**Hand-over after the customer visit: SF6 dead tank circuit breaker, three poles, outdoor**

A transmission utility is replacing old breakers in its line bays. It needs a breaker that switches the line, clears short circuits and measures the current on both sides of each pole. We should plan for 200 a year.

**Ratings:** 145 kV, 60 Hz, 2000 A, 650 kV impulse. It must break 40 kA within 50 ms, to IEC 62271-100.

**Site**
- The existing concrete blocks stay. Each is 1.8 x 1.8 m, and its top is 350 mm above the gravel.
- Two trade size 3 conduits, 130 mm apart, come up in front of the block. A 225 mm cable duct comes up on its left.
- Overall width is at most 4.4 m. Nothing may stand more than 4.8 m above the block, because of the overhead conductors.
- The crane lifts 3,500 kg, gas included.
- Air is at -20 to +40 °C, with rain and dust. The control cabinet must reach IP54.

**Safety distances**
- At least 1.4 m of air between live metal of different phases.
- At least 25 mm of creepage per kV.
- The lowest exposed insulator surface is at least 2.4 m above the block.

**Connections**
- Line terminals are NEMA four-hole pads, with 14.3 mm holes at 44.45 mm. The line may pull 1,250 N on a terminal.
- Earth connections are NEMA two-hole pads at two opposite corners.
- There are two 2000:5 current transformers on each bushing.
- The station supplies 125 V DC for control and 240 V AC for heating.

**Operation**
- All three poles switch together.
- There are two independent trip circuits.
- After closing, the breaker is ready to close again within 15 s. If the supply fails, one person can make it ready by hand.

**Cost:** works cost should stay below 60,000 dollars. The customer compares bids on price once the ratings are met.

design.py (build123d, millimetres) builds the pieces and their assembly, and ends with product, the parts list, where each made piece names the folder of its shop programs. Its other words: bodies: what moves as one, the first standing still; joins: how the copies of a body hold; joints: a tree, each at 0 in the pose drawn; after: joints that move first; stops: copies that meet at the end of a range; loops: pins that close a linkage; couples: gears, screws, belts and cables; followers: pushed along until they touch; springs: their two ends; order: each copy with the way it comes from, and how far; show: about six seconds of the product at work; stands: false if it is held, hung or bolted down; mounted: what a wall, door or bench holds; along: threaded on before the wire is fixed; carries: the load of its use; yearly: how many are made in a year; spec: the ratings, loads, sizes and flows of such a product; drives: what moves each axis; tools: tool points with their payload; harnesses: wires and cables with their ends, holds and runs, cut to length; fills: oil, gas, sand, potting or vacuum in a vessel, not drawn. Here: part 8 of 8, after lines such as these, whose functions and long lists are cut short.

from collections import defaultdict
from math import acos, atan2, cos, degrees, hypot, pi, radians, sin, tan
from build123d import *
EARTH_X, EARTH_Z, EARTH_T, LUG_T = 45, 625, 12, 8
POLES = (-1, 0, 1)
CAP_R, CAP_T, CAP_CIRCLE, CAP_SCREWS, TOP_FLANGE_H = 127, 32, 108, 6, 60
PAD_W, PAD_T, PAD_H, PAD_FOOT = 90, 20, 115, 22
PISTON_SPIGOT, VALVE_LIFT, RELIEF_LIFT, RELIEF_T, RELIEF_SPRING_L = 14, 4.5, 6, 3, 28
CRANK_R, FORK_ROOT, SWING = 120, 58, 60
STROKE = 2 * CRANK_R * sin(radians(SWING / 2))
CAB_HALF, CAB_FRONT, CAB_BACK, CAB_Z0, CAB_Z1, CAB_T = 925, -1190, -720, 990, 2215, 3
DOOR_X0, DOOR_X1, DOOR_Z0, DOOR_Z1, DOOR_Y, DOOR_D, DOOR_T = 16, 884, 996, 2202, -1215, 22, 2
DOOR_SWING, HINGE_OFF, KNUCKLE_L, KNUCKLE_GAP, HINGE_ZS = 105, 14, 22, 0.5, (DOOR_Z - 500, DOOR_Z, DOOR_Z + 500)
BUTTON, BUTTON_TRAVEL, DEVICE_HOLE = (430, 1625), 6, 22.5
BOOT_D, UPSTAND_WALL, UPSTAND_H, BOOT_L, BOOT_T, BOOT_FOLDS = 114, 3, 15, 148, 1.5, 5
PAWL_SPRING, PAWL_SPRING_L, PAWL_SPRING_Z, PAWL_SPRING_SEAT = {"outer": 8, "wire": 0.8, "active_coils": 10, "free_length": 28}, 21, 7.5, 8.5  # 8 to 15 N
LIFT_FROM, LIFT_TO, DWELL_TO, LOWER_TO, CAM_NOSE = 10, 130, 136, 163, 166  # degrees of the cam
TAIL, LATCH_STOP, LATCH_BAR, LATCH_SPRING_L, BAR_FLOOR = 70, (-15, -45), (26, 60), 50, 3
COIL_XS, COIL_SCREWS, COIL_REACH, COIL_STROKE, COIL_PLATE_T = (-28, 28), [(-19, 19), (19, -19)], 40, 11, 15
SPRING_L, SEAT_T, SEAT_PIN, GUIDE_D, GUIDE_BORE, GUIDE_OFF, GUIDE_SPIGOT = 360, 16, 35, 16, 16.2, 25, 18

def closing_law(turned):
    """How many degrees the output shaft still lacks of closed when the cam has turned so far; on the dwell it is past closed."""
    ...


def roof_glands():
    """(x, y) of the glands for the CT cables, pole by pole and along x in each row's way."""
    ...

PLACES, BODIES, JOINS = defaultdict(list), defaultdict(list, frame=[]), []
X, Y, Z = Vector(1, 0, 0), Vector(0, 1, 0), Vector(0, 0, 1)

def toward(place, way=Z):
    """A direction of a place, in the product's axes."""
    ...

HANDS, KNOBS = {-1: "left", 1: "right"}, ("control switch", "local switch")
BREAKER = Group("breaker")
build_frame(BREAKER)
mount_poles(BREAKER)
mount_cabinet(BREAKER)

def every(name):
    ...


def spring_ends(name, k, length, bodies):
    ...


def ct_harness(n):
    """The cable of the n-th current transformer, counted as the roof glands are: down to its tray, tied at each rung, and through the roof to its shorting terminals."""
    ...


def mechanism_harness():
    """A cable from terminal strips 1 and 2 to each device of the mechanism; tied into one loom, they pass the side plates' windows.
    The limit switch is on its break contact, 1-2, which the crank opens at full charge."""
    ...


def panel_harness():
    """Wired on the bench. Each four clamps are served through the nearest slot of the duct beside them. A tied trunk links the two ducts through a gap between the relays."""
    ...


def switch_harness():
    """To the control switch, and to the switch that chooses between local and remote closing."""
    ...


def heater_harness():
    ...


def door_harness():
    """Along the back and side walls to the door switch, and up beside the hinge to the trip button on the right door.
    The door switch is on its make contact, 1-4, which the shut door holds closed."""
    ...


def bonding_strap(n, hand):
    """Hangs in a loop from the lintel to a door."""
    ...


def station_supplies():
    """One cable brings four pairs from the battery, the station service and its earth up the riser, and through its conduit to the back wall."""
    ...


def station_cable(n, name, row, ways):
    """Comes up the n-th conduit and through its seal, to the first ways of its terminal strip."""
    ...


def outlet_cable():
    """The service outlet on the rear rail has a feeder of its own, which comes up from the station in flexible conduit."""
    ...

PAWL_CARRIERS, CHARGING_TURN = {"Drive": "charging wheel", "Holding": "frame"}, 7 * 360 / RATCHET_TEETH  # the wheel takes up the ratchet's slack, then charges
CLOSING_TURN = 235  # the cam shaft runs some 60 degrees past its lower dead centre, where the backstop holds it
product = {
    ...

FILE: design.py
    "springs": [
        spring_ends("Opening spring", 0, SPRING_L, ("opening seat", "frame")),
        spring_ends("Closing spring", 0, SPRING_L, ("closing seat", "frame")),
        spring_ends("Rod boot", 0, BOOT_L, ("frame", "drive rod")),
        spring_ends("Latch spring", 0, LATCH_SPRING_L, ("trip latch", "frame")),
        spring_ends("Latch spring", 1, LATCH_SPRING_L, ("close latch", "frame")),
        *[spring_ends("Pawl spring", k, PAWL_SPRING_L, (f"{name.lower()} pawl", on)) for k, (name, on) in enumerate(PAWL_CARRIERS.items())],
        *[spring_ends("Relief spring", k + 1, RELIEF_SPRING_L, ("frame", f"relief valve {k + 2}")) for k in POLES],
    ],
    "drives": [
        {"joint": "charging wheel", "by": ["Gearmotor-1", "Gearmotor shaft-1"], "rated": 1000, "peak": 1500, "speed": 28, "brake": True},
        *[{"joint": name, "by": [f"Coil-{n}", f"Plunger-{n}"], "rated": 200, "peak": 300, "speed": 1000, "brake": False}
          for n, name in enumerate(("close plunger", "trip plunger 1", "trip plunger 2"), 1)],
    ],
    "tools": [{"on": copy, "at": (place * Pos(0, 0, 60)).position, "payload_kg": 0} for copy, place in zip(every("Main contact"), PLACES["Main contact"])],
    # Supplies come up the riser, commands and signals up the two conduits, to the lowest terminal row; each circuit has its own miniature breaker.
    #   125 V DC station battery, 10 A: contactor, gear motor 900 W; the limit switch drops the contactor at full charge, the door switch while the right door is open
    #   125 V DC, 6 A: control switch or remote command, anti-pump, gas and spring relays, auxiliary switch, close coil 750 W, counter
    #   125 V DC, 6 A, twice: control switch, trip button or remote command, gas relay, auxiliary switch, trip coils 750 W each
    #   125 V DC, 0.1 A: density monitor; the alarm relay on the closing supply, a lockout relay on each trip supply
    #   240 V AC station service, 0.7 A: thermostat, two heaters 75 W, lamp 5 W; its earth goes to the rail, the heaters and, by straps, the doors
    #   240 V AC station service, 16 A, fused at the station: the outlet on the rear rail
    #   twelve current transformers, 5 A: a cable 2 x 4 mm2 each, over the trays to the shorting strips in the top row
    "harnesses": [*(ct_harness(n) for n in range(len(roof_glands()))), mechanism_harness(), panel_harness(), switch_harness(), heater_harness(), door_harness(),
                  *(bonding_strap(n, hand) for n, hand in enumerate(HANDS.values(), 1)), station_supplies(),
                  station_cable(1, "Station signals", "X5", 12), station_cable(2, "Station commands", "X4", 6), outlet_cable()],
    "fills": [{"in": tank, "of": "SF6 gas", "litres": 150} for tank in every("Tank")],
    "carries": [{"on": [cap], "newtons": 1250, "way": Y} for cap in every("Terminal cap")[:1]],  # rated pull of the line on a terminal
    "order": BREAKER.steps,
    "show": [
        {"move": {"left handle": 90, "right handle": 90}, "seconds": 0.4},
        {"move": {"left door": DOOR_SWING, "right door": DOOR_SWING}, "seconds": 1.2},
        {"move": {"trip plunger 1": COIL_STROKE}, "seconds": 0.2},
        {"move": {"output shaft": SWING}, "seconds": 0.6},
        {"move": {"trip plunger 1": 0}, "seconds": 0.2},
        {"move": {"close plunger": COIL_STROKE}, "seconds": 0.2},
        *[{"move": {"cam shaft": a, "output shaft": closing_law(a), "close plunger": COIL_STROKE * (a < 45)}, "seconds": 0.1, "steady": True}
          for a in [LIFT_FROM + (LIFT_TO - LIFT_FROM) * k / 10 for k in range(11)] + [DWELL_TO, LOWER_TO]],
        {"move": {"cam shaft": CLOSING_TURN, "output shaft": 0}, "seconds": 0.2},
        {"move": {"charging wheel": CHARGING_TURN + CLOSING_TURN - 360}, "seconds": 0.2, "steady": True},
        {"move": {"charging wheel": CHARGING_TURN, "cam shaft": 360}, "seconds": 2, "steady": True},
    ],
    "stands": False,
    "mounted": every("Foot") + every("Anchor"),
    "spec": {
        "grams": 3130000,
        "volts": 145000, "amps": 2000, "hz": 60, "ka": 40, "bil_kv": 650, "watts_lost": 1200, "ip": "IP54",
        "cooling": "natural: SF6 inside, air outside", "hot": {heater: 120 for heater in every("Heater")},
        "mates": [
            *[[cap, "NEMA pad 4", (place * Pos(0, -PAD_T / 2, CAP_T + PAD_H - PAD_W / 2)).position, toward(place, -Y)] for cap, place in zip(every("Terminal cap"), PLACES["Terminal cap"])],
            *[[pad, "NEMA pad 2", (place * Pos(0, 0, EARTH_T)).position, toward(place)] for pad, place in zip(every("Earth pad"), PLACES["Earth pad"])],
            ["DIN rail-3", "DIN rail"],
            ["Miniature breaker-1", "DIN foot"],
            ["Right door-1", "22 mm hole", (BUTTON[0], DOOR_Y, BUTTON[1]), -Y],
            ["Cabinet roof-1", "gland hole M20", (*roof_glands()[0], CAB_Z1), Z],
        ],
        "loads": [{"in": tank, "bar": 6} for tank in every("Tank")],
        "flows": [{"of": "SF6 gas", "bar": 6, "in": (PLACES["Fill valve"][0] * Pos(0, 0, 10)).position, "out": (place * Pos(0, 0, -16)).position, "bore": 5} for place in PLACES["Gas valve"]],
        "work": [{"drive": "output shaft", "by": "spring", "out": "contacts 2", "travel": STROKE}],
    },
}
